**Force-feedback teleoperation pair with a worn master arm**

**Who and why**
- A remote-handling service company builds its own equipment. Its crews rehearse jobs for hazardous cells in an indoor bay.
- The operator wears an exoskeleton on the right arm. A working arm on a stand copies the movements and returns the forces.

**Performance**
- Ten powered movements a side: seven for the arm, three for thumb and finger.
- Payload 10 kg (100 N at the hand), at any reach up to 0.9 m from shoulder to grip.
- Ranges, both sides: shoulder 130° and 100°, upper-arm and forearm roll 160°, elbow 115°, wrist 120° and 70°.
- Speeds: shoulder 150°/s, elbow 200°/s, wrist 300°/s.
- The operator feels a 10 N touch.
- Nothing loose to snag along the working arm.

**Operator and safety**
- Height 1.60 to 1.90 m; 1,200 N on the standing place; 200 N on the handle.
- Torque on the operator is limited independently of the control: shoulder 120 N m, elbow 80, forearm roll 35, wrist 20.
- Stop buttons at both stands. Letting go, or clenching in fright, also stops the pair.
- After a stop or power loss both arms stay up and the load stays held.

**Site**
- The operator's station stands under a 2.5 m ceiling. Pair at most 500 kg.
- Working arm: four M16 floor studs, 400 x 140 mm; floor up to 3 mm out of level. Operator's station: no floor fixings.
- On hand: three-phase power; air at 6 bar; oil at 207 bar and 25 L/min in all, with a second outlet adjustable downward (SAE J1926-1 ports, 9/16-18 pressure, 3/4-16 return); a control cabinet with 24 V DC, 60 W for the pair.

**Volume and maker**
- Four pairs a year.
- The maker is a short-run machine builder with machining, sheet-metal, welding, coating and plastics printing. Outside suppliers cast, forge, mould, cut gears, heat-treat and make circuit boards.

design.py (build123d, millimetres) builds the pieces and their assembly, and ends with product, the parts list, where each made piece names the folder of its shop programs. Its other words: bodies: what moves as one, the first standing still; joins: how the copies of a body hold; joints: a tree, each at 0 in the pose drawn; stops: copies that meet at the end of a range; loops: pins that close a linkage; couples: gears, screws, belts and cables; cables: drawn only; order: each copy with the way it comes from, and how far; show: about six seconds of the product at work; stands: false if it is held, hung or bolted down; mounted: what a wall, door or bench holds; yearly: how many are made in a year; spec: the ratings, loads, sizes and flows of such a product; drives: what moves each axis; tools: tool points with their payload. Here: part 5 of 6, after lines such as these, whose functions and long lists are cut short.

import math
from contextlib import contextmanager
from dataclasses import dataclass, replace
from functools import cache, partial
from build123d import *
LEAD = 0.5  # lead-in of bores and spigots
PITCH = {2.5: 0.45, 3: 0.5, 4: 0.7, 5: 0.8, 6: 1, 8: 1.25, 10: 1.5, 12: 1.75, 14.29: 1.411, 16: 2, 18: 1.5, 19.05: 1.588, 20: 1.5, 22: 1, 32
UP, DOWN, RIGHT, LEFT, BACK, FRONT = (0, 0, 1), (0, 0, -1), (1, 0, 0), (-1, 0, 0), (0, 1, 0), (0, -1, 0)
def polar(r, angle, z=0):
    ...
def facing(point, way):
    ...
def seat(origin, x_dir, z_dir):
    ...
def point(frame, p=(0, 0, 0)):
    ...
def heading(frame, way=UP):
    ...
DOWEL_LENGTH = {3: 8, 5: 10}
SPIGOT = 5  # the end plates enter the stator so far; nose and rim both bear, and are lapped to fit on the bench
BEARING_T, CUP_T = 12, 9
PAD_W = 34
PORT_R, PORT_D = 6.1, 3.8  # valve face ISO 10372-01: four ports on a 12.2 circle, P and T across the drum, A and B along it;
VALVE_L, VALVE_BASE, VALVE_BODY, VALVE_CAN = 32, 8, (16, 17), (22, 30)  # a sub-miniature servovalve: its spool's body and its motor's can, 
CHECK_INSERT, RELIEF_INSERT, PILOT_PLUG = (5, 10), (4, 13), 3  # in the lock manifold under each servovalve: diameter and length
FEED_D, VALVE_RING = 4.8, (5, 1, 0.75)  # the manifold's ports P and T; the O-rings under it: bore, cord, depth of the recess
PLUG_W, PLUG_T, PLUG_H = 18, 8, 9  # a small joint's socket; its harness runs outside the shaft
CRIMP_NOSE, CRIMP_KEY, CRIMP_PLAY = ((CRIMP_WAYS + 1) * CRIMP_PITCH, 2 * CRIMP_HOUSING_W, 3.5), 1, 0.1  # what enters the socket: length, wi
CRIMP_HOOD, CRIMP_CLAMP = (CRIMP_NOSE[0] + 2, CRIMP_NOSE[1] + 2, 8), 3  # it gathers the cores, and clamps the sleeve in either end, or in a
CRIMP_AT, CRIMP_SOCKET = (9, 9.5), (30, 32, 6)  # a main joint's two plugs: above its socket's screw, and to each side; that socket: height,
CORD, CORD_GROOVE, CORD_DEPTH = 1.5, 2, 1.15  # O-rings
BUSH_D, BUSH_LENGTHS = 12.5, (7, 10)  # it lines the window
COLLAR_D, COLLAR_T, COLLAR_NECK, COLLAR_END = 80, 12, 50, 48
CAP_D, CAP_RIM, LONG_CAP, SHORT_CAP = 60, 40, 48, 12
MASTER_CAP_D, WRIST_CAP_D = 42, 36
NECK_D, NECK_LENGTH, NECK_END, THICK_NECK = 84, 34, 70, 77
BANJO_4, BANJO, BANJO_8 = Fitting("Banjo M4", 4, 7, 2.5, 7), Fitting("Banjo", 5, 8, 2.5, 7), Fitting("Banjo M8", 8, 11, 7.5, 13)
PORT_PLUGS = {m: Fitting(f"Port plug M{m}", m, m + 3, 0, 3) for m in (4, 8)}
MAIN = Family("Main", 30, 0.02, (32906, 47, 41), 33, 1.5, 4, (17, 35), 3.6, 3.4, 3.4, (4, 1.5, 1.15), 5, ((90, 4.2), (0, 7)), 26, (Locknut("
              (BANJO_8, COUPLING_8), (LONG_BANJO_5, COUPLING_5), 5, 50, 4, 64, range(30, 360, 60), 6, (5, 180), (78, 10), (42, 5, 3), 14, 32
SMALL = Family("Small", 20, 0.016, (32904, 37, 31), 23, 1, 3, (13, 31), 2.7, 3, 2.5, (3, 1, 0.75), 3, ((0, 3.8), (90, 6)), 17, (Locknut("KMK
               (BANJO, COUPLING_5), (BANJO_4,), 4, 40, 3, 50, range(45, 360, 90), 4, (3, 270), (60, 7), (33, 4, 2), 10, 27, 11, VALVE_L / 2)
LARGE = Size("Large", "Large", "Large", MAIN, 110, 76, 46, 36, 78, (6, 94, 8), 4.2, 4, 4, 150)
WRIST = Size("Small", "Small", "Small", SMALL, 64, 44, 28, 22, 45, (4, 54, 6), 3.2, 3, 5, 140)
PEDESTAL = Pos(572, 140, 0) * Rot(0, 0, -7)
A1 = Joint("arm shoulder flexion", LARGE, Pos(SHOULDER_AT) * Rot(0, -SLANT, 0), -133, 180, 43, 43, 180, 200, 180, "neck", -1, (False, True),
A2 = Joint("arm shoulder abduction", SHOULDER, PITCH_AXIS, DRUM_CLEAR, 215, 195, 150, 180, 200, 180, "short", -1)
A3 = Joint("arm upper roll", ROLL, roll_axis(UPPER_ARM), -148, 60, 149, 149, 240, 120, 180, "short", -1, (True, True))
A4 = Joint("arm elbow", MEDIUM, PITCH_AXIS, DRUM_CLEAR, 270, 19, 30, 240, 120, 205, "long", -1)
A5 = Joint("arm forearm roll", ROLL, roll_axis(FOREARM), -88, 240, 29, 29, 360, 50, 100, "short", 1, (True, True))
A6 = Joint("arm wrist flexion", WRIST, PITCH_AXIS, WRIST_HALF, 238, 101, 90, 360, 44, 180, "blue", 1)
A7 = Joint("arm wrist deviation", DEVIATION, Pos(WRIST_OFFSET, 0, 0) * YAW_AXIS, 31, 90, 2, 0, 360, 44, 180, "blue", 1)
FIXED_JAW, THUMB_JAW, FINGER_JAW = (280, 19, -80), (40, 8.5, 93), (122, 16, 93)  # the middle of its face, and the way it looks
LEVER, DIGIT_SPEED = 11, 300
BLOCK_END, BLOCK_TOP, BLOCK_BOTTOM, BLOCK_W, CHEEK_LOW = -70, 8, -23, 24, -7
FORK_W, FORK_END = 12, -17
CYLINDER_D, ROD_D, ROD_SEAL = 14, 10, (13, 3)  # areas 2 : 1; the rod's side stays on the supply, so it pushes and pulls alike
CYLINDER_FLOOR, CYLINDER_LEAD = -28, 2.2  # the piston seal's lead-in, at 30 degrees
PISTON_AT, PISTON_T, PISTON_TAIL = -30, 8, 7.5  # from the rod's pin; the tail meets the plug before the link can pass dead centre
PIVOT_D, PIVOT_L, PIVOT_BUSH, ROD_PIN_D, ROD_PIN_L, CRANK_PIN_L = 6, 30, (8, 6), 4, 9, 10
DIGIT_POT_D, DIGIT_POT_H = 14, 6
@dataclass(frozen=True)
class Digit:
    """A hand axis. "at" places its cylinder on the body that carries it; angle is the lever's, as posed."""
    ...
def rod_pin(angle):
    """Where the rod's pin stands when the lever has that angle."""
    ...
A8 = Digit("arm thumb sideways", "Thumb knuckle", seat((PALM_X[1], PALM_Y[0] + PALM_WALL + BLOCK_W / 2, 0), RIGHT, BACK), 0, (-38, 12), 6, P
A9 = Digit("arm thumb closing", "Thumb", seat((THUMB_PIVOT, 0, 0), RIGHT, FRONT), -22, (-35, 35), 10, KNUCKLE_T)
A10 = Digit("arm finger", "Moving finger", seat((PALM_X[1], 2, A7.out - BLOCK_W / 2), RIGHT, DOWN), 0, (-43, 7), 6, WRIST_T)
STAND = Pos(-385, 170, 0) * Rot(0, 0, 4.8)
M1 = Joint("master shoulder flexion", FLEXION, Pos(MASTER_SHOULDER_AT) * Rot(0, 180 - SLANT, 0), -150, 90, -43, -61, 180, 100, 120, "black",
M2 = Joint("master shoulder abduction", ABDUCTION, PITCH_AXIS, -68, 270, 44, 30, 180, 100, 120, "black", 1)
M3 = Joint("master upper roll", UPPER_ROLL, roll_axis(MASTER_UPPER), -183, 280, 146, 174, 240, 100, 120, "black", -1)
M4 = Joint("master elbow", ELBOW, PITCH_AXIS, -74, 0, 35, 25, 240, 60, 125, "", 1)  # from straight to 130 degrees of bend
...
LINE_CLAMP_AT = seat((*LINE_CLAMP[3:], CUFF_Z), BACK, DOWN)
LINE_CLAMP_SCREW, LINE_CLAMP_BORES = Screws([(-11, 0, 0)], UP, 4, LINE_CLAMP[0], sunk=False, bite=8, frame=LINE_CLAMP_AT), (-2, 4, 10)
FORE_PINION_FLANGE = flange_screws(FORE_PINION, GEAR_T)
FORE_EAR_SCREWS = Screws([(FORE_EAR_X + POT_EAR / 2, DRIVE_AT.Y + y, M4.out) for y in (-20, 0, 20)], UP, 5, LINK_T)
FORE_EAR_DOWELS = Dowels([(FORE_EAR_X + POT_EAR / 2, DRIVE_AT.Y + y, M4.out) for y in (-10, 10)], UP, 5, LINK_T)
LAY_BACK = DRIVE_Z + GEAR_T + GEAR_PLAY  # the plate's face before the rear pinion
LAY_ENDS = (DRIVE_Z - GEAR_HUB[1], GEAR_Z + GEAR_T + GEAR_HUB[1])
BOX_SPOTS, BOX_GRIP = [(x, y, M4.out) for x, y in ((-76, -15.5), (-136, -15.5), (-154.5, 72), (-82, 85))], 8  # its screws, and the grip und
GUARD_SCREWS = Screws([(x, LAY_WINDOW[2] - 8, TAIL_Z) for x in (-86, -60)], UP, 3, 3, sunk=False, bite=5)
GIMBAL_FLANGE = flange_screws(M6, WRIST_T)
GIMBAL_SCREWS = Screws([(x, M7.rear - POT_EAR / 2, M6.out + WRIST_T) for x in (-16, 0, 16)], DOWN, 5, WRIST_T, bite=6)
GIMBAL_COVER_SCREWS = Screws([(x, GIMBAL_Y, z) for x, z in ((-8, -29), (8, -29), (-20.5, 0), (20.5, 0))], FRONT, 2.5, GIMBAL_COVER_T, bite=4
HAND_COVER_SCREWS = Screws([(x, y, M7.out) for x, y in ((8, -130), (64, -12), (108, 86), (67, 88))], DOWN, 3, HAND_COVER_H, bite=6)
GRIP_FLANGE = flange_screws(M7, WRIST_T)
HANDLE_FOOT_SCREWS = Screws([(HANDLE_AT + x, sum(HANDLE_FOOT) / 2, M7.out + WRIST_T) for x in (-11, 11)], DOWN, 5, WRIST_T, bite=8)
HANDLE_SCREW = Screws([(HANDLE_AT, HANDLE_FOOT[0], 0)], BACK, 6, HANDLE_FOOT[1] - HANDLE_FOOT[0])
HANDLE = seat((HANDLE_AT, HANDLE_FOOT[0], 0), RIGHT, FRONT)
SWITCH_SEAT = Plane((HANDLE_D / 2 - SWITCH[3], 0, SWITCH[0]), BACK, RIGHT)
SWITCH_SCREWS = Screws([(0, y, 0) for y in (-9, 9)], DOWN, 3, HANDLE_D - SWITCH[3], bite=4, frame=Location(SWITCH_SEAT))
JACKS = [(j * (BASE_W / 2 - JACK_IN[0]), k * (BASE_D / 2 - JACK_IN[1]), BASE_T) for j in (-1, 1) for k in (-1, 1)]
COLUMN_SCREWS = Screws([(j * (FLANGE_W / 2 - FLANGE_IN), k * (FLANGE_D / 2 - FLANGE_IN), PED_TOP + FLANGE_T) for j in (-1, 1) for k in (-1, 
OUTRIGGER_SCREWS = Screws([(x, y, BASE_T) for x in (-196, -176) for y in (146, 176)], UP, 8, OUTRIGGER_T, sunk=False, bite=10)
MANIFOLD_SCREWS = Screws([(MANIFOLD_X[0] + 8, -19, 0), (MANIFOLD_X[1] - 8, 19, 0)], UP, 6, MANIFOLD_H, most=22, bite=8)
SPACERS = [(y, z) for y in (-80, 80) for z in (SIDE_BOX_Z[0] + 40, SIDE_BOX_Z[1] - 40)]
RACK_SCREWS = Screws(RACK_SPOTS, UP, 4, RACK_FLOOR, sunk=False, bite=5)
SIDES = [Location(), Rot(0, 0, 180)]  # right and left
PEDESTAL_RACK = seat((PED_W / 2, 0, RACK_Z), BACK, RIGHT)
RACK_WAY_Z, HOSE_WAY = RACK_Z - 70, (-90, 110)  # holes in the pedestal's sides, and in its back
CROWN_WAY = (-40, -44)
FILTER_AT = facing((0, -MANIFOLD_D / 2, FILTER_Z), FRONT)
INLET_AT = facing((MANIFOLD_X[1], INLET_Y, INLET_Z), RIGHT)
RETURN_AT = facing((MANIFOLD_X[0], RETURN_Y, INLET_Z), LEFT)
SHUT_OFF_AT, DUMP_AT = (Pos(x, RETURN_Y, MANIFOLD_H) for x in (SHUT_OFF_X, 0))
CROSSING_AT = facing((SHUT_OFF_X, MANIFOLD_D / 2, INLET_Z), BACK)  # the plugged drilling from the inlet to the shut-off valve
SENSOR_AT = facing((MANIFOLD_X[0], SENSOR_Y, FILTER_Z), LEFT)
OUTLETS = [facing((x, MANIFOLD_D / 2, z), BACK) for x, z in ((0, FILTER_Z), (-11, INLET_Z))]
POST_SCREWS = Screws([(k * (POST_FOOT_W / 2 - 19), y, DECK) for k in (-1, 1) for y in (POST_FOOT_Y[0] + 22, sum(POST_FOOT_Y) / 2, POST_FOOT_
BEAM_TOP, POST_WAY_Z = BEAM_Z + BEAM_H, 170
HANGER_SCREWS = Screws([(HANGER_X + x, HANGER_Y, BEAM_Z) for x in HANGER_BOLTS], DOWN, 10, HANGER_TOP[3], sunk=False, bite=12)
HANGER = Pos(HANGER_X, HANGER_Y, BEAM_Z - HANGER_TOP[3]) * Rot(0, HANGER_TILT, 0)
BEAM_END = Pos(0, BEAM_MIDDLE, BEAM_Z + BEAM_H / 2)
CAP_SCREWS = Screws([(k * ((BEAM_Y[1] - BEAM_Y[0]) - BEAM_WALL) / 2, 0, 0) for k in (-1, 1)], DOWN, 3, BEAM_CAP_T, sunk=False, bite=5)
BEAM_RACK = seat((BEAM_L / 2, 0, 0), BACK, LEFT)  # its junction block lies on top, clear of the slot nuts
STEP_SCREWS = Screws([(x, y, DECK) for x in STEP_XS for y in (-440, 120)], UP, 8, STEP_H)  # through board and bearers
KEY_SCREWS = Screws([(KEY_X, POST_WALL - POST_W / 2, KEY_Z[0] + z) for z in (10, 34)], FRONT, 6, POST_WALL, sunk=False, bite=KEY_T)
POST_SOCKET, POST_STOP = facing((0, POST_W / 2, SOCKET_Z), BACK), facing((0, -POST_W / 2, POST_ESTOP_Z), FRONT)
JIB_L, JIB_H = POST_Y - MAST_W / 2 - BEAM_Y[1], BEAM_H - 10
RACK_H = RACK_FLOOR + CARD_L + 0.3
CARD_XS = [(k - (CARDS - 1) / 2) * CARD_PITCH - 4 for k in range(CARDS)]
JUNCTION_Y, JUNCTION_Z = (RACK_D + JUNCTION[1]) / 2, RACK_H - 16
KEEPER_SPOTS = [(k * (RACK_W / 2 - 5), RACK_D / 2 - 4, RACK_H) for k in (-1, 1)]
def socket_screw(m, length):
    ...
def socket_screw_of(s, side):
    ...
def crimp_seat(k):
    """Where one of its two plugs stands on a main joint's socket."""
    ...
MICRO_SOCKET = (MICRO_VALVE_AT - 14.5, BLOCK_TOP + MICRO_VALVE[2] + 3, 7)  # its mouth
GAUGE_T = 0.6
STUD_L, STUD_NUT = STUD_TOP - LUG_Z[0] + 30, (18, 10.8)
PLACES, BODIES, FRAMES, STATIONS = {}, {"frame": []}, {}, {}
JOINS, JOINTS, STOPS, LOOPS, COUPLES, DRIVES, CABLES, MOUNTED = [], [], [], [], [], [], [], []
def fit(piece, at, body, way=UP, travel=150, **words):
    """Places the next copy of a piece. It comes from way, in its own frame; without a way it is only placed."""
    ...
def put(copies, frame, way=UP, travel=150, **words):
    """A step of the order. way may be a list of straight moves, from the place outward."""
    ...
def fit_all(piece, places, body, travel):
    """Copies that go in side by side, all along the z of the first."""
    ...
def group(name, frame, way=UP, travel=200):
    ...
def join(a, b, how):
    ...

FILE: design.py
def screw(m, length):
    name = f"Screw M{m}x{length}"
    bought(name, lambda: socket_screw(m, length), f"ISO4762 M{m}x{length}", "blackened steel")
    return name


def fasten(screws, frame, body, room=3):
    return fit_all(screw(screws.m, screws.length), [frame * at * Pos(0, 0, screws.grip) for at in screws.places], body, screws.length + screws.through - screws.grip + room)


def dowel(d, at, body, host, travel=15):
    """Half in the host, half proud along z."""
    join(fit(f"Dowel {d}x{DOWEL_LENGTH[d]}", at * Pos(0, 0, -DOWEL_LENGTH[d] / 2), body, UP, travel), host, "press")


def drive_in(pins, frame, body, host):
    for at in pins.places:
        dowel(pins.d, frame * at, body, host, pins.through + pins.length)


def screw_in(f, ports, body):
    return fit_all(f.name, ports, body, f.stud + 3)


def end_plate(name, s, at, t, body):
    """Seal and O-ring go on the plate first; at has z toward the chamber."""
    plate_copy = fit(name, at, body)
    join(fit(f"{'Large' if s.hub == LARGE.hub else s.plates} shaft seal", at * Pos(0, 0, t + SPIGOT - s.family.seal), body, UP, 15), plate_copy, "press")
    fit(f"O-ring {s.ring}", at * Pos(0, 0, t + 1.3 + CORD_GROOVE / 2), body, UP, 15)
    return plate_copy


def bearing(f, at, body, moving, host, shaft_copy):
    rings = [fit(f"{f.name} bearing cup", at, body, None), fit(f"{f.name} bearing cone", at, moving, None)]
    put(rings, at, UP, 45)
    join(rings[0], host, "press")
    join(rings[1], shaft_copy, "press")


def potentiometer(f, at, way, body, moving, host, shaft_copy):
    pot = [fit("Potentiometer case", at * Pos(0, 0, -f.tail), body, None), fit("Potentiometer rotor", at * Pos(0, 0, -f.tail), moving, None)]
    put(pot, at, way, 15)
    join(pot[0], host, "glue")
    join(pot[1], shaft_copy, "press")


def mount_socket(piece, joint, at, body):
    fit(piece, at * joint.size.socket(joint.side), body, UP, 10)
    fasten(socket_screw_of(joint.size, joint.side), at, body)


def plug_in(*joints, k=-1):
    """The front plug of each main joint ends the harness that reaches it; the rear one (k = 1) begins its own. That harness comes with its far plug only: a cord draws its bare end
    in at the shaft's nose and out by the cap's window, and only then are its contacts crimped on and latched into the rear plug."""
    for joint in joints:
        at, body, *_ = STATIONS[joint.name]
        fit("Harness plug", at * joint.size.socket(joint.side) * crimp_seat(k * joint.side), body, [(0, 0, CRIMP_NOSE[2] + LEAD), (CRIMP_SOCKET[0], 0, 0)])


def actuator(joint, link, body, moving, output, path=None, ear=None):
    """Builds a vane actuator aside and puts it into its ear, along its axis or by a path in link, the frame of body; output is that of moving, at the joint. An ear that is named holds the potentiometer."""
    s, f, name = joint.size, joint.size.family, joint.name
    at, flipped = link * joint.mount, Rot(0, 180, 0)
    STATIONS[name] = (at, body, output, moving)
    rotor, flange_at = output * Pos(0, 0, joint.rear) * Rot(0, 0, joint.rotor), output * Pos(0, 0, joint.out) * Rot(0, 0, joint.phase)
    with group(f"{name} actuator", link if path else at, path or UP, 130):
        stator_copy = fit(f"{s.name} stator", at, body)
        fit(f"Stop seal {s.chamber}", at * Pos(0, s.hub / 2 + CORD_DEPTH - CORD / 2, s.middle), body, FRONT, 5)
        with group(f"{name} rotor", at):
            shaft_copy = fit(f"{s.rotor} shaft", rotor, moving)
            fit(f"{s.rotor} vane seal", rotor, moving, FRONT, 25)
        with group(f"{name} rear plate", at, DOWN, 80):
            rear = end_plate(f"{s.plates} rear plate", s, at, s.plate, body)
            dowel(f.dowel[0], at * facing(f.pin(), DOWN), body, rear)
        with group(f"{name} front plate", at, UP, 80):
            front = end_plate("Blue front plate" if joint is M3 else f"{s.plates} front plate", s, at * turned_over(s), f.plates[1], body)
            for start, _ in f.grooves[::2]:
                fit(f"{f.name} rotary seal", at * turned_over(s) * Pos(0, 0, start), body, in_place="opened")
            for ends in s.cross_drillings():
                join(fit(f"Expander {f.expander}", at * aimed(*ends) * Pos(0, 0, -0.3), body, UP, 10), front, "press")
            for port in s.face_ports() if s.union else []:
                fit(f"{f.name} port ring", at * port * Pos(0, 0, f.face_ring[2] / 2), body, DOWN, 10)
        fasten(s.tie_screws(s.plate), at, body)
        fit(f"{f.name} bearing shim", at * Pos(0, 0, s.body - BEARING_T), moving, UP, 45)
        bearing(f, at * Pos(0, 0, s.body - BEARING_T), body, moving, front, shaft_copy)
        fit(f"{f.name} bearing shield", at * Pos(0, 0, s.body), moving, UP, 30)
        with group(f"{name} flange", flange_at, UP, 30):
            flange = fit(f"{f.name} torque flange", flange_at, moving)
            dowel(f.dowel[0], flange_at * Pos(f.pin()), moving, flange)
        join(flange, shaft_copy, "press")
        fit(f"Locknut {f.nuts[0].name}", flange_at * Pos(0, 0, 2), moving, UP, 15)
        fit(f"{f.name} bearing shim", at * Pos(0, 0, BEARING_T) * flipped, moving, UP, 45)
        bearing(f, at * Pos(0, 0, BEARING_T) * flipped, body, moving, rear, shaft_copy)
        fit(f"Locknut {f.nuts[1].name}", rotor * flipped, moving, UP, 25)
        for side in (1, -1):
            join(fit("Strain gauge", flange_at * Pos(side * f.webs[0] / 2, 0, 2), moving, UP, 15), flange, "glue")
        screw_in(f.nose[joint.straight[1]] if s.union else PORT_PLUGS[f.nose[0].m], [rotor * port for port in s.nose_ports()], moving)
        with group(f"{name} lock manifold", at * s.valve, UP, 15):
            manifold = fit(f"{f.name} lock manifold", at * s.valve, body)
            for insert, mouths, sunk in zip(("Check insert", "Relief insert", f"Expander {PILOT_PLUG}"), manifold_inserts(f), (0, 0.2, 0.3)):
                for copy in fit_all(insert, [at * s.valve * mouth * Pos(0, 0, -sunk) for mouth in mouths], body, 15):
                    join(copy, manifold, "press")
            fit_all("Valve port ring", [at * s.valve * facing(polar(PORT_R, a, VALVE_RING[2] / 2), DOWN) for a in range(0, 360, 90)], body, 5)
            screw_in(f.inlet[joint.straight[0]], [at * port for port in s.valve_ports()], body)
            if not f.bores:
                mount_socket("Small joint socket", joint, at, body)
        fit("Servovalve" if f is MAIN else "Wrist servovalve", at * s.valve * Pos(0, 0, f.lock), body, UP, 15)
        fasten(s.valve_screws(), at, body)
        if f.bores:  # after the valve, whose screws it stands beside
            mount_socket("Joint socket", joint, at, body)
    fasten(ear_screws(joint), link, body)
    if ear:
        potentiometer(f, at, DOWN, body, moving, ear, shaft_copy)
        return stator_copy, shaft_copy
    collared = joint.cap in ("neck", "short", "long")
    cap, neck = {"neck": ("Shoulder collar", THICK_NECK), "long": ("Collar", COLLAR_NECK), "short": ("Collar" if joint is A5 else "Black collar", COLLAR_NECK), "blue": ("Wrist cap", WRIST_CAP_D),
                 "black": ("Master cap", MASTER_CAP_D) if f is MAIN else ("Black wrist cap", WRIST_CAP_D)}[joint.cap]
    cap_at = at * joint.cap_turn
    with group(f"{name} sensor", at, DOWN, 16):
        cap_copy = fit(cap, cap_at, body)
        join(fit(f"Cable bush {BUSH_LENGTHS[neck in (MASTER_CAP_D, THICK_NECK)]}", cap_at * window_at(f, neck), body, UP, 12), cap_copy, "press")
        potentiometer(f, at, UP, body, moving, cap_copy, shaft_copy)
    fasten(replace(THICK_COLLAR_SCREWS if neck == THICK_NECK else COLLAR_SCREWS if collared else BLACK_CAP_SCREWS if f is MAIN else SMALL_CAP_SCREWS, spots=f.spots()[1::2]), cap_at, body)
    if collared:
        rim = at * Pos(0, 0, -CAP_RIM)
        if joint.cap == "neck":
            fit("Shoulder neck", rim, body, DOWN, 12)
            rim *= Pos(0, 0, -NECK_LENGTH)
        fit("Long cap" if joint.cap != "short" else "Short cap" if joint is A5 else "Black short cap", rim, body, DOWN, 12)
    return stator_copy, shaft_copy


def hinge(name, on, moves, frame, travel, **words):
    JOINTS.append({"name": name, "type": "hinge", "on": on, "moves": moves, "at": point(frame), "axis": heading(frame), **({"range": list(travel)} if travel else {}), **words})


def slide(name, on, moves, frame, way, travel, holds_by, stops):
    """An adjustment that is set by hand; stops: the two copies that meet at each end."""
    JOINTS.append({"name": name, "type": "slide", "on": on, "moves": moves, "at": point(frame), "axis": heading(frame, way), "range": list(travel), "holds_by": holds_by})
    STOPS.extend({"joint": name, "at": end, "between": pair} for end, pair in zip(travel, stops))


def drive(name, by, rated, peak, speed):
    DRIVES.append({"joint": name, "by": list(by), "rated": rated, "peak": round(peak), "speed": speed, "brake": False})


def arm_axis(joint, link, body, moving, path=None, ear=None):
    """Fits a joint's actuator to its link, and gives the next link's frame."""
    output = FRAMES[moving] = link * joint.turn
    by = actuator(joint, link, body, moving, output, path, ear)
    if joint.size.family.bores:
        plug_in(joint, k=1)
    hinge(joint.name, body, moving, output, joint.travel)
    drive(joint.name, by, joint.rated, joint.size.torque(joint.relief), joint.speed)
    return output

def digit_axis(d, host, body, way_out=40, jaw=None):
    """Builds a digit's cylinder with its digit aside, screws it to its host, and gives the digit's frame and body."""
    at, moving, piston, bar = host * d.at, d.name.split(" ", 1)[0] + " " + d.piece.lower().removeprefix("master "), d.name + " piston", d.name + " link"
    lever = FRAMES[moving] = at * Rot(0, 0, d.angle)
    STATIONS[d.name] = (at, body, lever, moving)
    pin, (x, y, _) = rod_pin(d.angle), polar(LEVER, d.angle - 90)
    rod, rear = at * seat((pin, -LEVER, 0), BACK, RIGHT), at * CYLINDER_REAR
    eye = at * Pos(pin, -LEVER, 0) * Rot(0, 0, math.degrees(math.atan2(y + LEVER, x - pin)))
    with group(f"{d.name} cylinder", at, UP, way_out):
        block_copy = fit("Digit cylinder", at, body)
        for side in (Location(), Rot(180, 0, 0)):
            join(fit("Pivot bush", at * side * Pos(0, 0, FORK_W / 2), body, UP, 10), block_copy, "press")
        join(fit("Rod seal", rear * Pos(0, 0, BLOCK_END - CYLINDER_FLOOR - ROD_SEAL[1]), body, UP, 50), block_copy, "press")
        with group(piston, rear, UP, 85):
            piston_copy = fit(d.piston, rod, piston)
            fit("Piston seal", rod * Pos(0, 0, PISTON_AT), piston, DOWN, 15)
            fit("Rod link", eye, bar, RIGHT, 15)
            join(fit("Rod pin", eye * Pos(0, 0, -ROD_PIN_L / 2), piston, UP, 15), piston_copy, "press")
        fit("Cylinder plug", rear, body, UP, 15)
        fit("Micro servovalve", at, body, BACK, 10)
        fasten(micro_valve_screws(), at, body)
        with group(moving, at, RIGHT, 40):
            digit_copy = fit(d.piece, lever, moving)
            join(fit("Strain gauge", lever * Pos(d.gauge), moving, UP, 15), digit_copy, "glue")
            if jaw:
                join(fit("Jaw pad", lever * jaw_at(jaw), moving, BACK, 15), digit_copy, "glue")
        pivot = fit("Pivot pin", lever * Pos(0, 0, -BLOCK_W / 2), moving, UP, 35)
        join(pivot, digit_copy, "press")
        if d is A8:
            fit("Set screw", lever * SET_SCREW_AT, moving, UP, 15)
        join(fit("Crank pin", lever * Pos(0, -LEVER, -CRANK_PIN_L / 2), moving, UP, 20), digit_copy, "press")
        pot = [fit("Digit potentiometer case", at * Pos(0, 0, BLOCK_W / 2), body, None), fit("Digit potentiometer rotor", at * Pos(0, 0, BLOCK_W / 2), moving, None)]
        put(pot, at, UP, 12)
        join(pot[0], block_copy, "glue")
        join(pot[1], pivot, "press")
        screw_in(BANJO, [at * port for port in micro_ports()], body)
    fasten(d.screws(), host, body)
    hinge(d.name, body, moving, at, [end - d.angle for end in d.swing])
    JOINTS.append({"name": piston, "type": "slide", "on": body, "moves": piston, "at": point(rod), "axis": heading(rod), "range": [math.trunc(100 * (rod_pin(end) - pin)) / 100 for end in d.swing]})
    hinge(bar, piston, bar, eye, None)
    LOOPS.append({"between": [moving, bar], "at": point(lever, (0, -LEVER, 0)), "axis": heading(at)})
    drive(piston, (block_copy, piston_copy), round(1000 * d.rated / LEVER), d.bar * math.pi * (CYLINDER_D**2 - ROD_D**2) / 40, round(math.radians(DIGIT_SPEED) * LEVER))
    return lever, moving


def weldment(name, frame, pieces, body="frame"):
    """Pieces (name, place, way) that are welded one to the next."""
    with group(name, frame):
        copies = [fit(piece, frame * at, body, side, 60) for piece, at, side in pieces]
    for a, b in zip(copies, copies[1:]):
        join(a, b, "weld")
    return copies


def card_rack(at, body="frame"):
    rack = fit("Card rack", at, body, UP, 20)
    fasten(RACK_SCREWS, at, body)
    join(fit("Junction block", at, body, FRONT, 20), rack, "glue")
    for x in CARD_XS:
        slot = at * seat((x, -CARD_W / 2, RACK_FLOOR), BACK, RIGHT)
        with group(f"servo card {len(PLACES.get('Servo card', [])) + 1}", at, UP, CARD_L + 5):
            join(fit("Servo card", slot, body), fit("Card connector", slot, body, UP, 10), "solder")
    fit("Card keeper", at, body, UP, 10)
    fit_all("Tapping screw 9.5", [at * Pos(x, y, z + KEEPER_T) for x, y, z in KEEPER_SPOTS], body, 15)


def oil_supply(name, at, nipple, return_fitting):
    with group(name, at):
        fit("Supply manifold", at, "frame")
        fit("Pressure filter", at * FILTER_AT, "frame", UP, 20)
        fit(return_fitting, at * RETURN_AT, "frame", UP, 20)
        inlet = at * seat(INLET_AT.position, BACK, RIGHT)
        if nipple:
            fit("Supply nipple", inlet, "frame", UP, 20)
        inlet *= Pos(0, 0, NIPPLE_L * nipple)
        valve = fit("Ball valve", inlet, "frame", UP, 30)
        fit("Pressure switch", at * SENSOR_AT, "frame", UP, 20)
        screw_in(PORT_PLUGS[8], [at * CROSSING_AT], "frame")
        fit("Shut-off valve", at * SHUT_OFF_AT, "frame", UP, 35)
        fit("Dump valve", at * DUMP_AT, "frame", UP, 35)
        fit_all("Feed fitting", [at * outlet for outlet in OUTLETS], "frame", 15)
    fasten(MANIFOLD_SCREWS, at, "frame")
    lever, knob = (fit(piece, inlet, "frame", None) for piece in ("Valve lever", "Valve knob"))
    put([lever, knob], inlet, BACK, 30)
    join(lever, valve, "press")
    join(knob, lever, "press")


def lay_out_pedestal():
    here = Location()
    base, trunk_tube, _ = weldment("pedestal", PEDESTAL, [("Pedestal base", here, UP), ("Pedestal tube", here, UP), ("Pedestal flange", here, UP)])
    MOUNTED.append(base)
    fit_all(screw(JACK_M, BASE_T + JACK_TRAVEL), [PEDESTAL * Pos(p) * Pos(0, 0, JACK_TRAVEL) for p in JACKS], "frame", 30)
    for way in (*(side * facing((PED_W / 2, 0, RACK_WAY_Z), RIGHT) for side in SIDES), facing((HOSE_WAY[0], PED_D / 2, HOSE_WAY[1]), BACK)):
        join(fit("Grommet", PEDESTAL * way, "frame", UP, 15), trunk_tube, "press")
    fit("Cabinet socket", PEDESTAL * facing((0, PED_D / 2, SOCKET_Z), BACK), "frame", UP, 20)
    for side in SIDES:
        frame = PEDESTAL * side
        card_rack(frame * PEDESTAL_RACK)
        fit_all("Box spacer", [frame * facing((PED_W / 2, y, z), RIGHT) for y, z in SPACERS], "frame", 15)
        outer = frame * seat((PED_W / 2 + SIDE_BOX_D, 0, 0), BACK, RIGHT)
        fit("Side box", outer, "frame", UP, 100)
        fit_all(screw(5, 8), [outer * Pos(y, z, 0) for y, z in SPACERS], "frame", 12)
    fit("Outrigger", PEDESTAL, "frame", UP, 30)
    fasten(OUTRIGGER_SCREWS, PEDESTAL, "frame")
    oil_supply("arm supply", PEDESTAL * ARM_SUPPLY, True, "Return adapter")
    _, column, crown = weldment("column", PEDESTAL, [("Column flange", here, UP), ("Column tube", here, UP), ("Column crown", here, UP)])
    join(fit("Hose sleeve", PEDESTAL * Pos(*CROWN_WAY, COLUMN_TOP + CROWN_T), "frame", UP, 15), crown, "press")
    fasten(COLUMN_SCREWS, PEDESTAL, "frame")
    foams = [fit("Pad top foam" if z == PAD_SEAMS[-2] else "Pad foam", PEDESTAL * Rot(0, 0, a) * seat((0, -COLUMN_W / 2, COLUMN_FOOT + z), RIGHT, FRONT), "frame", UP, 30)
             for z in PAD_SEAMS[:-1] for a in (0, 180, 90, 270)]
    for foam in foams:
        join(foam, column, "glue")
    for side, foam in zip(SIDES, foams):
        join(fit("Pad skin", PEDESTAL * side * Pos(0, 0, COLUMN_FOOT), "frame", FRONT, 130), foam, "glue")


def bolt_on(piece, link, body, screws, way=UP, travel=30):
    copy = fit(piece, link, body, way, travel)
    fasten(screws, link, body)
    return copy


@contextmanager
def link_group(piece, link, body, flange, way=UP, travel=30, room=3):
    """A link that is built aside on its first plate, and then screwed to its torque flange."""
    with group(body, link, way, travel):
        yield fit(piece, link, body)
    fasten(flange, link, body, room)


def roll_drum(joint, ear, link, body, moving):
    """A roll drum is built aside on its ear, where the screws of its collar can be reached."""
    with group(f"{joint.name} drum", link * joint.axis, RIGHT, 130):
        fit(ear, link * joint.axis * Pos(0, 0, joint.rear), body)
        return arm_axis(joint, link, body, moving)


def lay_out_working_arm():
    with group("shoulder bracket", PEDESTAL):
        fit("Saddle", PEDESTAL * A1.axis, "frame")
        link = roll_drum(A1, "Saddle ear", PEDESTAL, "frame", body := "arm shoulder")
        fasten(SADDLE_FOOT, PEDESTAL * A1.axis, "frame")
        bolt_on("Front cheek", PEDESTAL, "frame", CHEEK_SCREWS[0], FRONT)
        with group("rear cheek", PEDESTAL, BACK, 60):
            fit("Rear cheek", PEDESTAL, "frame")
            fit("Stop button", PEDESTAL * CHEEK_STOP, "frame", UP, 40)
            fit("Arm socket", PEDESTAL * ARM_SOCKET_AT, "frame", UP, 10)
            fasten(ARM_SOCKET_SCREW, PEDESTAL, "frame")
            fit_all("Earth bolt", [PEDESTAL * at for at in EARTH_SCREWS.places], "frame", 15)
        fasten(CHEEK_SCREWS[1], PEDESTAL, "frame")
    for screws in CROWN_SCREWS:
        fasten(screws, PEDESTAL, "frame")
    bolt_on("Bracket shield", PEDESTAL, "frame", SHIELD_SCREWS, FRONT)
    bolt_on("Shoulder yoke", link, body, YOKE_FLANGE)
    bolt_on("Shoulder ear", link, body, YOKE_SCREWS, BACK)
    link = arm_axis(A2, link, body, body := "arm upper arm")
    plug_in(A1, A2)
    with link_group("Upper arm plate", link, body, UPPER_FLANGE, UP, 150):
        output = roll_drum(A3, "Upper arm ear", link, body, "arm elbow link")
        fasten(UPPER_FOOT, link, body)
    plug_in(A3)
    bolt_on("Shoulder cover", link, body, COVER_SCREWS)
    bolt_on("Shoulder panel", link, body, PANEL_SCREWS)
    link, body = output, "arm elbow link"
    bolt_on("Elbow block", link, body, ELBOW_FLANGE)
    bolt_on("Elbow side plate", link, body, ELBOW_SCREWS, BACK)
    link = arm_axis(A4, link, body, body := "arm forearm")
    plug_in(A4)
    fit("Elbow shroud", output, "arm elbow link", FRONT, 110)
    fit_all("Tapping screw 19", [output * at * Pos(0, 0, SHROUD_SCREWS.grip) for at in SHROUD_SCREWS.places], "arm elbow link", 30)
    with link_group("Forearm plate", link, body, FORE_FLANGE, UP, 150):
        output = roll_drum(A5, "Drum ear", link, body, "arm wrist yoke")
        fasten(FORE_FOOT, link, body)
    plug_in(A5)
    bolt_on("Elbow cover", link, body, ELBOW_COVER_SCREWS)
    link, body = output, "arm wrist yoke"
    with link_group("Wrist yoke", link, body, WRIST_FLANGE):
        drive_in(WRIST_EAR_DOWELS, link, body, bolt_on("Wrist ear", link, body, WRIST_EAR_SCREWS))
    yoke, link = link, arm_axis(A6, link, body, "arm wrist cross")
    bolt_on("Wrist yoke cheek", yoke, body, WRIST_CHEEK_SCREWS, RIGHT)
    fit("Wrist socket", yoke * WRIST_SOCKET_AT, body, UP, 10)
    fasten(WRIST_SOCKET_SCREW, yoke, body)
    body = "arm wrist cross"
    with link_group("Wrist cross plate", link, body, CROSS_FLANGE):
        drive_in(CROSS_DOWELS, link, body, bolt_on("Wrist cross ear", link, body, CROSS_SCREWS, DOWN))
        fit("Hand socket", link * HAND_SOCKET_AT, body, UP, 10)
        fasten(HAND_SOCKET_SCREW, link, body)
    link = arm_axis(A7, link, body, body := "arm hand")
    with link_group("Hand plate", link, body, HAND_FLANGE):
        digit_axis(A10, link, body, 80, jaw=FINGER_JAW)
        with group("palm", link, DOWN, 80):
            fit("Palm", link, body)
            knuckle, thumb_body = digit_axis(A8, link, body, 30)
            finger = bolt_on("Fixed finger", link, body, FINGER_SCREWS, RIGHT)
            join(fit("Jaw pad", link * FIXED_JAW_AT, body, BACK, 15), finger, "glue")
        fasten(PALM_SCREWS, link, body)
        digit_axis(A9, knuckle, thumb_body, 8, THUMB_JAW)
        bolt_on("Palm cover", link, body, PALM_COVER_SCREWS, DOWN)


DAMPER_PORT = STAND * M1.axis * facing((*DAMPER_AT, M1.rear - DAMPER_STUD), DOWN)


def lay_out_stand():
    here, post = Location(), Pos(0, POST_Y, 0)
    timbers = [fit("Timber", STAND * Pos(k * TIMBER_X, 0, 0), "frame", FRONT, 600) for k in (-1, 1)]
    MOUNTED.extend(timbers)  # they only lie on the floor: this stand stays up by its own weight, to 35 degrees
    platform = fit("Platform", STAND, "frame")
    for timber in timbers:
        join(platform, timber, "rests")
    _, post_tube, post_lug = weldment("post", STAND, [("Post foot", here, UP), ("Post", post, UP), ("Post lug", post, LEFT)])
    for angle in (0, 180, 90, 270):
        join(fit("Mast liner", STAND * post * Rot(0, 0, angle), "frame", UP, LINER_L + 5), post_tube, "glue")
    fit("Stop button", STAND * post * POST_STOP, "frame", UP, 40)
    join(fit("Grommet", STAND * post * facing((0, POST_W / 2, POST_WAY_Z), BACK), "frame", UP, 15), post_tube, "press")
    fasten(POST_SCREWS, STAND, "frame")
    oil_supply("master supply", STAND * MASTER_SUPPLY, False, "Return coupler")
    fit("Cabinet socket", STAND * post * POST_SOCKET, "frame", UP, 20)
    fit_all("Step bearer", [STAND * Pos(x, 0, 0) for x in STEP_XS], "frame", 30)
    fit("Step board", STAND, "frame", UP, 30)
    fasten(STEP_SCREWS, STAND, "frame")
    beam = lay_out_mast(STAND * post, post_lug)
    lay_out_hanger(beam)


def lay_out_mast(post, post_lug):
    """The mast is wound up and down by its rod, with a spanner on the lower pair of jammed nuts; gives the beam."""
    jib, body, rod_body = seat((0, BEAM_Y[1], BEAM_Z + JIB_H / 2 + 5), LEFT, BACK), "mast", "height rod"
    with group("gallows with its cap", STAND, UP, POST_TOP - MAST_FOOT + 5):
        at = STAND.inverse() * post
        nut, mast, _, beam = weldment("gallows", STAND, [("Mast lug", at, UP), ("Mast", at, RIGHT), ("Jib", jib, DOWN), ("Beam", BEAM_END, FRONT)], body)
        join(fit("Mast cap", post, body, UP, 30), mast, "weld")
    key = bolt_on("Mast key", post, "frame", KEY_SCREWS, [(0, 0, POST_TOP - KEY_Z[0] + 2), (0, -30, 0)])
    rod_at, height = post * Pos(*STUD_AT, 0), STUD_NUT[1]
    for k in (0, 1):
        fit("Stud nut", rod_at * Pos(0, 0, LUG_Z[0] + LUG_T + k * height), rod_body, UP, 30)
    rod = fit("Mast stud", rod_at * Pos(0, 0, STUD_TOP), rod_body, UP, STUD_L)
    for k in (1, 2):
        fit("Stud nut", rod_at * Pos(0, 0, LUG_Z[0] - 0.2 - k * height), rod_body, DOWN, 30)
    slide("mast height", "frame", body, post * Pos(0, 0, POST_TOP - LINER_L / 2), UP, MAST_TRAVEL, [nut, rod], [[mast, key]] * 2)
    hinge(rod_body, "frame", rod_body, rod_at * Pos(0, 0, LUG_Z[0] + LUG_T / 2), [-360 * end / PITCH[STUD_M] for end in MAST_TRAVEL[::-1]], holds_by=[nut, rod])  # its thread locks itself
    COUPLES.append({"follows": "mast height", "drive": rod_body, "ratio": -PITCH[STUD_M] / 360, "between": [nut, rod]})
    for host, y, way in ((mast, POST_Y - MAST_W / 2 + MAST_WALL, BACK), (beam, BEAM_Y[1] - BEAM_WALL, FRONT)):
        join(fit("Grommet", STAND * facing((0, y, BEAM_Z + BEAM_H / 2), way), body, UP, 15), host, "press")
    return beam


def lay_out_hanger(beam):
    """It slides along the beam's slot, and is clamped there by two bolts in slot nuts."""
    here, body, axis = Location(), "hanger", STAND * M1.axis
    nuts = [fit("Slot nut", STAND * Pos(x, y, z + BEAM_WALL), body, [(0, 0, BEAM_WALL), (-BEAM_L / 2 - x - 30, 0, 0)]) for x, y, z in HANGER_SCREWS.spots[::-1]][::-1]
    for k, side in enumerate(SIDES, 1):
        end = STAND * BEAM_END * side * BEAM_RACK
        with group(f"beam end {k}", end, DOWN, 100):
            fit("Beam cap", end, "mast")
            card_rack(end, "mast")
        fasten(CAP_SCREWS, end, "mast")
    with group("lined hanger", STAND, DOWN, 50):
        head, _, foot = weldment("hanger tube", STAND, [("Hanger head", here, UP), ("Hanger", HANGER, DOWN), ("Hanger plate", MOUNT_FRAME, FRONT)], body)
        join(fit("Hanger sleeve", STAND * MOUNT_FRAME * facing((MOUNT_WAY[0], MOUNT_T, MOUNT_WAY[1]), FRONT), body, UP, 20), foot, "press")
        join(fit("Hose sleeve", STAND * Pos(HANGER_X + HANGER_WAY_X, HANGER_Y, BEAM_Z), body, UP, 15), head, "press")
    fit_all("Hanger bolt", [STAND * at * Pos(0, 0, HANGER_SCREWS.grip) for at in HANGER_SCREWS.places], body, HANGER_SCREWS.length + 1)
    slide("hanger place", "mast", body, STAND * Pos(HANGER_X, HANGER_Y, BEAM_Z), RIGHT, HANGER_TRAVEL, [head, beam], [[nut, beam] for nut in nuts])
    with group("master mount", STAND, FRONT, 50):
        fit("Master ear", axis, body)
        bolt_on("Master gusset", axis, body, BRACE_SCREWS)
        fit("Mounting plate", STAND * MOUNT_FRAME, body, BACK, 30)
        fasten(MASTER_EAR_SCREWS, axis, body)
        fasten(GUSSET_SCREWS, axis, body)
    fasten(MOUNT_SCREWS, STAND * MOUNT_FRAME, body)
    fit("Damper", axis * Pos(*DAMPER_AT, M1.rear), body, UP, 20)
    screw_in(BANJO_8, [DAMPER_PORT], body)


def lay_out_lay_shaft(roll, body):
    """It goes in from the cuff, with its front pinion on; gives the two pinions."""
    moving, (low, high) = "master lay shaft", LAY_ENDS
    at = roll * Pos(LAY_AT)
    pinned = lambda pinion, z: join(fit("Gear pin", at * facing((-GEAR_PIN[1] / 2, 0, z), RIGHT), moving, DOWN, 20), pinion, "press")
    with group(moving, at, UP, high - low):
        fit("Lay shaft", at, moving)
        pinned(front := fit("Cuff pinion", at * Pos(0, 0, GEAR_Z), moving, UP, 20), high - GEAR_HUB[1] / 2)
    pinned(rear := fit("Lay pinion", at * Pos(0, 0, DRIVE_Z + GEAR_T) * Rot(180, 0, 0), moving, [(0, 0, 19), (-40, 0, 0)]), low + GEAR_HUB[1] / 2)
    hinge(moving, body, moving, at * Pos(0, 0, CUFF_Z), None)
    return front, rear

def lay_out_forearm_roll(link, body):
    moving, roll, rotor = "master cuff link", link * M5.axis, FORE_PINION.name
    output, drive_frame = FRAMES[moving], FRAMES[rotor] = link * M5.turn, link * FORE_PINION.turn
    with link_group("Master elbow plate", link, body, TAIL_FLANGE, UP, 160) as plate_copy:
        join(fit("Lay bush", roll * facing(LAY_AT + Vector(0, 0, LAY_BACK), DOWN), body, [(0, 0, 12), (30, 0, 0)]), plate_copy, "press")
        with group("cuff housing", roll, UP, 30):
            housing = fit("Cuff housing", roll, body)
            join(fit("Lay bush", roll * Pos(LAY_AT) * Pos(0, 0, CUFF_Z + CUFF_FLOOR), body, UP, 35), housing, "press")
            fit("Line clamp", roll * LINE_CLAMP_AT, body, UP, 15)
            fasten(LINE_CLAMP_SCREW, roll, body)
        for screws in CUFF_SCREWS:
            fasten(screws, roll, body)
        drive_in(CUFF_DOWELS, roll, body, plate_copy)
        front, rear = lay_out_lay_shaft(roll, body)
        with group("forearm drive", link, DOWN, 60):
            ear = fit("Master forearm ear", link, body)
            by = actuator(FORE_PINION, link, body, rotor, drive_frame, ear=ear)
            gear = bolt_on("Forearm pinion", drive_frame, rotor, FORE_PINION_FLANGE)
        fasten(FORE_EAR_SCREWS, link, body)
        drive_in(FORE_EAR_DOWELS, link, body, ear)
        fit("Roll housing", link, body, DOWN, BOX_H + 5)
        fit_all("Tapping screw 19", [link * Pos(x, y, z + BOX_GRIP) for x, y, z in BOX_SPOTS], body, 30)
        bolt_on("Pinion guard", link, body, GUARD_SCREWS)
        with group("cuff sleeve", roll, UP, 40):
            sleeve_copy = fit("Cuff sleeve", output, moving)
            put([fit(f"Cuff bearing {ring} ring", roll * Pos(0, 0, BEARING_Z), owner, None) for ring, owner in (("outer", body), ("inner", moving))], roll, DOWN, 15)
            ring_gear = bolt_on("Cuff gear", output, moving, RING_GEAR_SCREWS, DOWN)
        fit("Cuff retainer", roll, body, UP, 50)
        bolt_on("Cuff cover", roll, body, RETAINER_SCREWS, UP, 50)
    hinge(M5.name, body, moving, roll * Pos(0, 0, BEARING_Z + RING_BEARING[2] / 2), M5.travel)
    hinge(rotor, body, rotor, drive_frame * Pos(0, 0, DRIVE_Z), None)
    COUPLES.append({"follows": "master lay shaft", "drive": M5.name, "ratio": -RING_TEETH / LAY_TEETH[0], "between": [front, ring_gear]})
    COUPLES.append({"follows": rotor, "drive": "master lay shaft", "ratio": -LAY_TEETH[1] / DRIVE_TEETH, "between": [gear, rear]})
    drive(M5.name, by, M5.rated, ROLL_RATIO * WRIST.torque(FORE_PINION.relief), M5.speed)
    bolt_on("Cuff rim", output, moving, RIM_SCREWS)
    join(fit("Cuff strap", output, moving, in_place="opened"), sleeve_copy, "glue")  # it closes on itself by hook and loop
    with group("forearm bar", output, BACK, 30):
        fit("Bar clamp", output, moving)
        bolt_on("Master forearm bar", output, moving, BAR_FOOT_SCREWS, LEFT)
        bolt_on("Master wrist ear", output, moving, BAR_SCREWS, BACK)
    fasten(CLAMP_SCREWS, output, moving)
    return output, moving


def lay_out_master():
    shoulder = arm_axis(M1, STAND, "hanger", body := "master shoulder")
    with link_group("Master shoulder leg", shoulder, body, LEG_FLANGE):
        bolt_on("Master back plate", shoulder, body, LEG_SCREWS, BACK)
    link = arm_axis(M2, shoulder, body, body := "master upper arm")
    bolt_on("Master drop plate", link, body, DROP_FLANGE)
    with group("master roll drum", link, UP, 60):
        fit("Master roll ear", link, body)
        output = arm_axis(M3, link, body, "master elbow link")
    fasten(DROP_SCREWS, link, body)
    plug_in(M1, M2, M3)
    with group("master shoulder web", shoulder, RIGHT, 100):
        fit("Master shoulder web", shoulder, "master shoulder")
        bolt_on("Line cover", shoulder, "master shoulder", LINE_COVER_SCREWS, RIGHT, 15)
    fasten(WEB_SCREWS, shoulder, "master shoulder")
    fit("Master shoulder shell", shoulder, "master shoulder", [(-100, 0, 0), (0, -250, 0)])
    fit_all("Tapping screw 19", [shoulder * facing((WEB_X + WEB_T, y, z), RIGHT) for _, y, z in SHELL_SPOTS], "master shoulder", 25)
    link, body = output, "master elbow link"
    with link_group("Roll carrier", link, body, CARRIER_FLANGE):
        strut = bolt_on("Master elbow strut", link, body, CARRIER_SCREWS)
        drive_in(CARRIER_DOWELS, link, body, strut)
        ear = bolt_on("Master elbow ear", link, body, ELBOW_EAR_SCREWS, BACK)
        drive_in(ELBOW_EAR_DOWELS, link, body, strut)
    output = arm_axis(M4, link, body, "master forearm", ear=ear)
    plug_in(M4)
    fit("Master elbow cap", link * ELBOW_CAP_AT, body, DOWN, 20)
    fasten(ELBOW_CAP_SCREWS, link, body)
    link, body = lay_out_forearm_roll(output, "master forearm")
    link = arm_axis(M6, link, body, body := "master gimbal")
    with link_group("Master gimbal plate", link, body, GIMBAL_FLANGE):
        ear = bolt_on("Master gimbal ear", link, body, GIMBAL_SCREWS)
    output = arm_axis(M7, link, body, "master hand", [(0, 30, 0), (0, 0, 130)], ear)
    bolt_on("Gimbal cover", link, body, GIMBAL_COVER_SCREWS, FRONT)
    link, body = output, "master hand"
    with link_group("Grip plate", link, body, GRIP_FLANGE, [(0, 0, 20), (200, 0, 0)], room=120):
        lever, lever_body = digit_axis(M10, link, body)
        bolt_on("Finger ring", lever, lever_body, RING_SCREWS, DOWN, 15)
        with group("handle on its foot", link, UP, 30):
            with group("handle", link * HANDLE):
                fit("Handle", link * HANDLE, body)
                fit("Enable button", link * HANDLE * Location(SWITCH_SEAT), body, UP, 20)
                fasten(SWITCH_SCREWS, link * HANDLE, body)
            bolt_on("Handle foot", link, body, HANDLE_SCREW, BACK)
        fasten(HANDLE_FOOT_SCREWS, link, body)
        knuckle, knuckle_body = digit_axis(M8, link, body)
        with group("thumb bracket", knuckle, BACK, 30):
            fit("Thumb bracket", knuckle, knuckle_body)
            lever, lever_body = digit_axis(M9, knuckle, knuckle_body)
            fit("Thimble", lever * Pos(THIMBLE_SCREW.spots[0]), lever_body, DOWN, 15)
            fasten(THIMBLE_SCREW, lever, lever_body)
        fasten(BRACKET_SCREWS, knuckle, knuckle_body)
        bolt_on("Hand cover", link, body, HAND_COVER_SCREWS, DOWN, HAND_COVER_H + 5)


lay_out_pedestal()
lay_out_working_arm()
lay_out_stand()
lay_out_master()


# ================================================================ tubes, hoses and wiring
# The oil crosses each vane joint inside its actuator. Along a link it runs in steel tubes, in place of deep drillings
# Hoses bridge only the stand's two adjustments, the master's forearm roll and the thumbs.

TUBE, SMALL_TUBE, DIGIT_TUBE = (MAIN.tube, "blackened steel"), (SMALL.tube, "blackened steel"), (2.5, "blackened steel")  # diameter and look; bores 3.8, 3 and 1.5
BRIGHT_TUBE, BANK_LEAD = (SMALL.tube, "stainless steel"), (2.5, "#d8d2b8 plastic")  # on the working wrist
FEED, HOSE, DIGIT_HOSE, THUMB_HOSE = (7, "#3a3a3c rubber"), (5, "#1d1c21 fabric"), (2.5, "#a89a6a plastic"), (3, "#c9b98e fabric")  # those near the operator lie in burst sleeves
HARNESS, WRIST_HARNESS, CORD_LEAD, DIGIT_HARNESS, CARD_LEAD, LEAD_WIRE = (4, "black rubber"), (3, "#c58a2a plastic"), (3, "black rubber"), (2, "black rubber"), (2, "grey plastic"), (1.2, "#c58a2a plastic")
BEND = 3.1  # radius of the bends, in diameters
HOOD_RUN = {"top": 14, "side": 16, "low": 12}  # from a plug's hood to the last corner of the harness that reaches it
SADDLE_DIP = 2  # the first joint's leads lie so much closer to its drum, clear of the saddle's window
P, R = 0, 1  # pressure and return


@dataclass(frozen=True)
class End:
    """Where a line ends. It leaves along z; or, from a banjo of radius r, any way across z."""

    body: str
    at: Location
    r: float = 0
    straight: float = 0  # from a cable clamp to the nearest corner

    approach = property(lambda e: on(e.body, e.at, (0, 0, e.straight), (0, 0, 0)) if e.straight else on(e.body, e.at, (0, 0, 0)))

    def toward(self, corner):
        return (self.body, self.at.position + (corner[1] - self.at.position).normalized() * self.r)


def on(body, frame, *points):
    return [(body, Vector(point(frame, p))) for p in points]


def cable(kind, corners):
    """A line from corner to corner (body, place), bent round each."""
    ways, r = [(b[1] - a[1]).normalized() for a, b in zip(corners, corners[1:])], BEND * kind[0]
    through = [(*corners[0], ways[0])]
    for (body, here), a, b in zip(corners[1:], ways, ways[1:]):
        angle = math.radians(a.get_angle(b))
        inward, steps = (b - a * a.dot(b)).normalized() if angle > 0.03 else a, math.ceil(angle / 0.6)
        for t in [angle * j / steps for j in range(steps + 1)] if angle > 0.03 else [0]:
            through.append((body, here + a * r * (math.sin(t) - math.tan(angle / 2)) + inward * r * (1 - math.cos(t)), a * math.cos(t) + inward * math.sin(t)))
    through.append((*corners[-1], ways[-1]))
    CABLES.append({"d": kind[0], "finish": kind[1], "through": [[body, [round(v, 2) for v in p], [round(v, 4) for v in way]] for body, p, way in through]})


def line(kind, start, corners, end):
    cable(kind, [start.toward((corners + [(end.body, end.at.position)])[0]), *corners, end.toward(([(start.body, start.at.position)] + corners)[-1])])


def legs(start, end, near, far):
    return on(start.body, FRAMES[start.body], *near) + on(end.body, FRAMES[end.body], *far)


def run(kind, start, end, near, far=()):
    """A line with corners on the link that it leaves, and on the link that it reaches."""
    line(kind, start, legs(start, end, near, far), end)


def outlet(f, port, body):
    return End(body, port * Pos(0, 0, f.outlet), f.d / 2 * (f.outlet < f.height))


def valve_port(joint, k):
    at, body, *_ = STATIONS[joint.name]
    return outlet(joint.size.family.inlet[joint.straight[0]], at * joint.size.valve_ports()[k], body)


def nose(joint, k):
    *_, output, moving = STATIONS[joint.name]
    return outlet(joint.size.family.nose[joint.straight[1]], output * Pos(0, 0, joint.rear) * Rot(0, 0, joint.rotor) * joint.size.nose_ports()[k], moving)


def digit_port(d, k):
    at, body, *_ = STATIONS[d.name]
    return outlet(BANJO, at * micro_ports()[k], body)


def plug(axis, k=-1):
    """One of the two plugs in the face of a small joint's socket, or in the two ends of a digit's."""
    at, body, *_ = STATIONS[axis.name]
    if isinstance(axis, Digit):
        return End(body, at * facing((*MICRO_SOCKET[:2], -k * MICRO_SOCKET[2]), (0, 0, -k)))
    return End(body, at * axis.size.socket(axis.side) * Pos(0, k * axis.side * PLUG_W / 3, PLUG_T))


def hood(joint, way, k=-1):
    """Where the harness leaves the front plug of a main joint, or with k = 1 the rear one: by its "top" or "low" end, or by its outer "side"."""
    at, body, *_ = STATIONS[joint.name]
    (x, y, z), out = (size / 2 for size in CRIMP_HOOD), k * joint.side
    mouth = {"top": facing((x, 0, z), RIGHT), "low": facing((-x, 0, z), LEFT), "side": facing((CRIMP_CLAMP - x, out * y, z), (0, out, 0))}[way]
    return End(body, at * joint.size.socket(joint.side) * crimp_seat(out) * mouth, straight=HOOD_RUN[way])


def gauge_of(joint, side=1):
    *_, output, moving = STATIONS[joint.name]
    return End(moving, output * Rot(0, 0, joint.phase) * Pos(side * joint.size.family.webs[0] / 2, 0, joint.out + 2 + GAUGE_T))


def into_cap(joint, start, rise):
    """From start, at the rear of a joint's socket, back along the drum, to the window of its cap."""
    at, body, *_ = STATIONS[joint.name]
    s, side, window, dip = joint.size, joint.side, rise - joint.window, SADDLE_DIP * (joint is A1)
    x, y, z = point(at.inverse() * start)
    round_drum = [s.run(side * angle, s.plate - 7, rise + dip) for angle in range(45, joint.window_turn, 25)]
    return on(body, at, (x, y, z), (x, y, z - (10 + dip if round_drum else 5)), *round_drum, s.run(side * joint.window_turn, 2 - 12 * bool(round_drum), rise), s.run(side * joint.window_turn, window, rise))


def wire_joint(joint):
    """The leads that stay on an actuator: to its potentiometer, its servovalve and its second gauge."""
    at, body, output, moving = STATIONS[joint.name]
    s, f, side = joint.size, joint.size.family, joint.side
    inside = [polar(9.7, 90 + side * joint.window_turn, z) for z in (2.6 - joint.window, -f.tail)]
    (height, length, thickness), middle = (CRIMP_SOCKET, CRIMP_AT[0]) if f.bores else ((PLUG_H, PLUG_W, PLUG_T), 0)
    cable(LEAD_WIRE, into_cap(joint, at * s.socket(side) * Pos(-3.2, side * length / 2, thickness / 2), 2.6) + on(body, at, *inside))
    x, (across, top) = -side * (PAD_W + thickness) / 2, (VALVE_CAN[0], f.lock + VALVE_CAN[1] - 8) if f.bores else (PAD_W, f.lock + VALVE_BASE - 1.5)
    cable(LEAD_WIRE, on(body, at * s.valve, (x, 0, middle + (f.lock + height) / 2), (x, 0, top), (-side * across / 2, 0, top)))
    r, z = f.webs[0] / 2, joint.out + 2 + GAUGE_T + LEAD_WIRE[0] / 2
    cable(LEAD_WIRE, on(moving, output * Rot(0, 0, joint.phase), *[polar(r, angle, z) for angle in range(0, 181, 20)]))


def harness(joint, end, near, far=()):
    """From a main joint's rear plug into its cap, through its shaft and on to the next socket; the gauges' lead joins its sleeve between the shaft's two ports."""
    at, body, output, moving = STATIONS[joint.name]
    corners = legs(End(moving, at), end, near, far) + end.approach
    cable(HARNESS, into_cap(joint, hood(joint, "side", 1).at, 0) + on(body, at, (0, 0, -joint.window)) + corners)
    turn, r, z = joint.rotor - 180 * round((joint.rotor - joint.phase) / 180), MAIN.webs[0] / 2, joint.out + MAIN.tip + 1
    way = [polar(r, joint.phase, joint.out + 2 + GAUGE_T), polar(r, joint.phase, z), polar(r - 5, turn, z), polar(HARNESS[0] / 2, turn, z)]
    cable(LEAD_WIRE, on(moving, output, *way[:2], *way[2 + (abs(turn - joint.phase) < 1):]))


def wire_digit(d):
    """The leads of its potentiometer and its gauge."""
    at, body, lever, moving = STATIONS[d.name]
    (x, y, z), top = MICRO_SOCKET, BLOCK_W / 2 + 3
    socket = on(body, at, (x, y + 1, top), (x, y + 1, z))
    cable(LEAD_WIRE, on(body, at, polar(DIGIT_POT_D / 2, 135, top), (-16, y + 1, top)) + socket)
    cable(LEAD_WIRE, on(moving, lever, Vector(d.gauge) + Vector(0, 0, GAUGE_T), (*d.gauge[:2], top + 5.5)) + on(body, at, (0, 0, top + 5.5), (-22, y + 2.5, top)) + socket)


def button_tail(frame):
    return End("frame", frame * facing((0, 0, -ESTOP_BODY), DOWN))


def arm_socket(k):
    return End("frame", PEDESTAL * ARM_SOCKET_AT * Pos(0, k * ARM_SOCKET[3] / 3, ARM_SOCKET[4]))


SWITCH_LEAD = End("master hand", FRAMES["master hand"] * HANDLE * Location(SWITCH_SEAT) * facing((0, -SWITCH[1] / 2, 3.5), FRONT))


def wire_stand(frame, supply, racks, socket, ways, ends, body="frame"):
    """Cards to their junction blocks, these to the cabinet socket and to the arm; feed hoses from the manifold; the cables of its valves and of the stop button. body carries the racks."""
    x, y, _, width, height = CARD_PLUG
    for rack in racks:
        for card in CARD_XS:
            across, top = card + CARD_T + height / 2, RACK_H + 4.5
            cable(CARD_LEAD, on(body, rack, (across, x - CARD_W / 2, RACK_FLOOR + y + width / 2), (across, x - CARD_W / 2, top), (across, -JUNCTION_Y, top), (across, -JUNCTION_Y, JUNCTION_Z)))
    block = lambda rack, k, way: on(body, racks[rack], (k, -JUNCTION_Y, JUNCTION_Z - JUNCTION[2])) + way
    pins = lambda x, y: on("frame", socket, (x, y, -44), (x, y, -14))
    for k, way in zip((2.5, -2.5), ways["socket"]):
        cable(HARNESS, block(*way) + pins(k, 0))
    cable(CORD_LEAD, on("frame", supply * DUMP_AT, (0, 11, 16), (0, 36, 16)) + on("frame", frame, *ways["dump"]) + pins(0, 5))
    cable(CORD_LEAD, on("frame", supply * DUMP_AT, (SHUT_OFF_X, 11, 16), (SHUT_OFF_X, 28, 16), (8, 28, 16), (6, 9.2, 16)))
    tail, top = MANIFOLD_X[0] - SENSOR_L, MANIFOLD_H + 16
    cable(CORD_LEAD, on("frame", supply, (tail, SENSOR_Y, FILTER_Z), (tail - 12, SENSOR_Y, FILTER_Z), (tail - 12, -22, top), (-11, RETURN_Y, top)))
    cable(CORD_LEAD, on("frame", ends["stop"].at, (0, 0, 0)) + on("frame", frame, *ways["stop"]) + pins(0, -5))
    cable(HARNESS, block(*ways["arm"]) + ends["arm"].approach)
    cable(HARNESS, block(*ways["branch"]))  # the second rack's share of the harness
    for k, outlet_at, side in zip((P, R), OUTLETS, (4, -4)):
        start, end = End("frame", supply * outlet_at * Pos(0, 0, FEED_FITTING_L)), valve_port(ends["feed"], k)
        line(FEED, start, on("frame", start.at, (0, 0, 37)) + ways["feed"](side) + on(end.body, frame, *ways["feed ends"][k]), end)


def through_plug(body, at, size, way, across=0):
    """A plug in the side of a through connector that looks that way."""
    return End(body, FRAMES[body] * at * facing((way[0] * size[0] / 2, way[1] * size[1] / 2 + across, size[2] / 2), way))
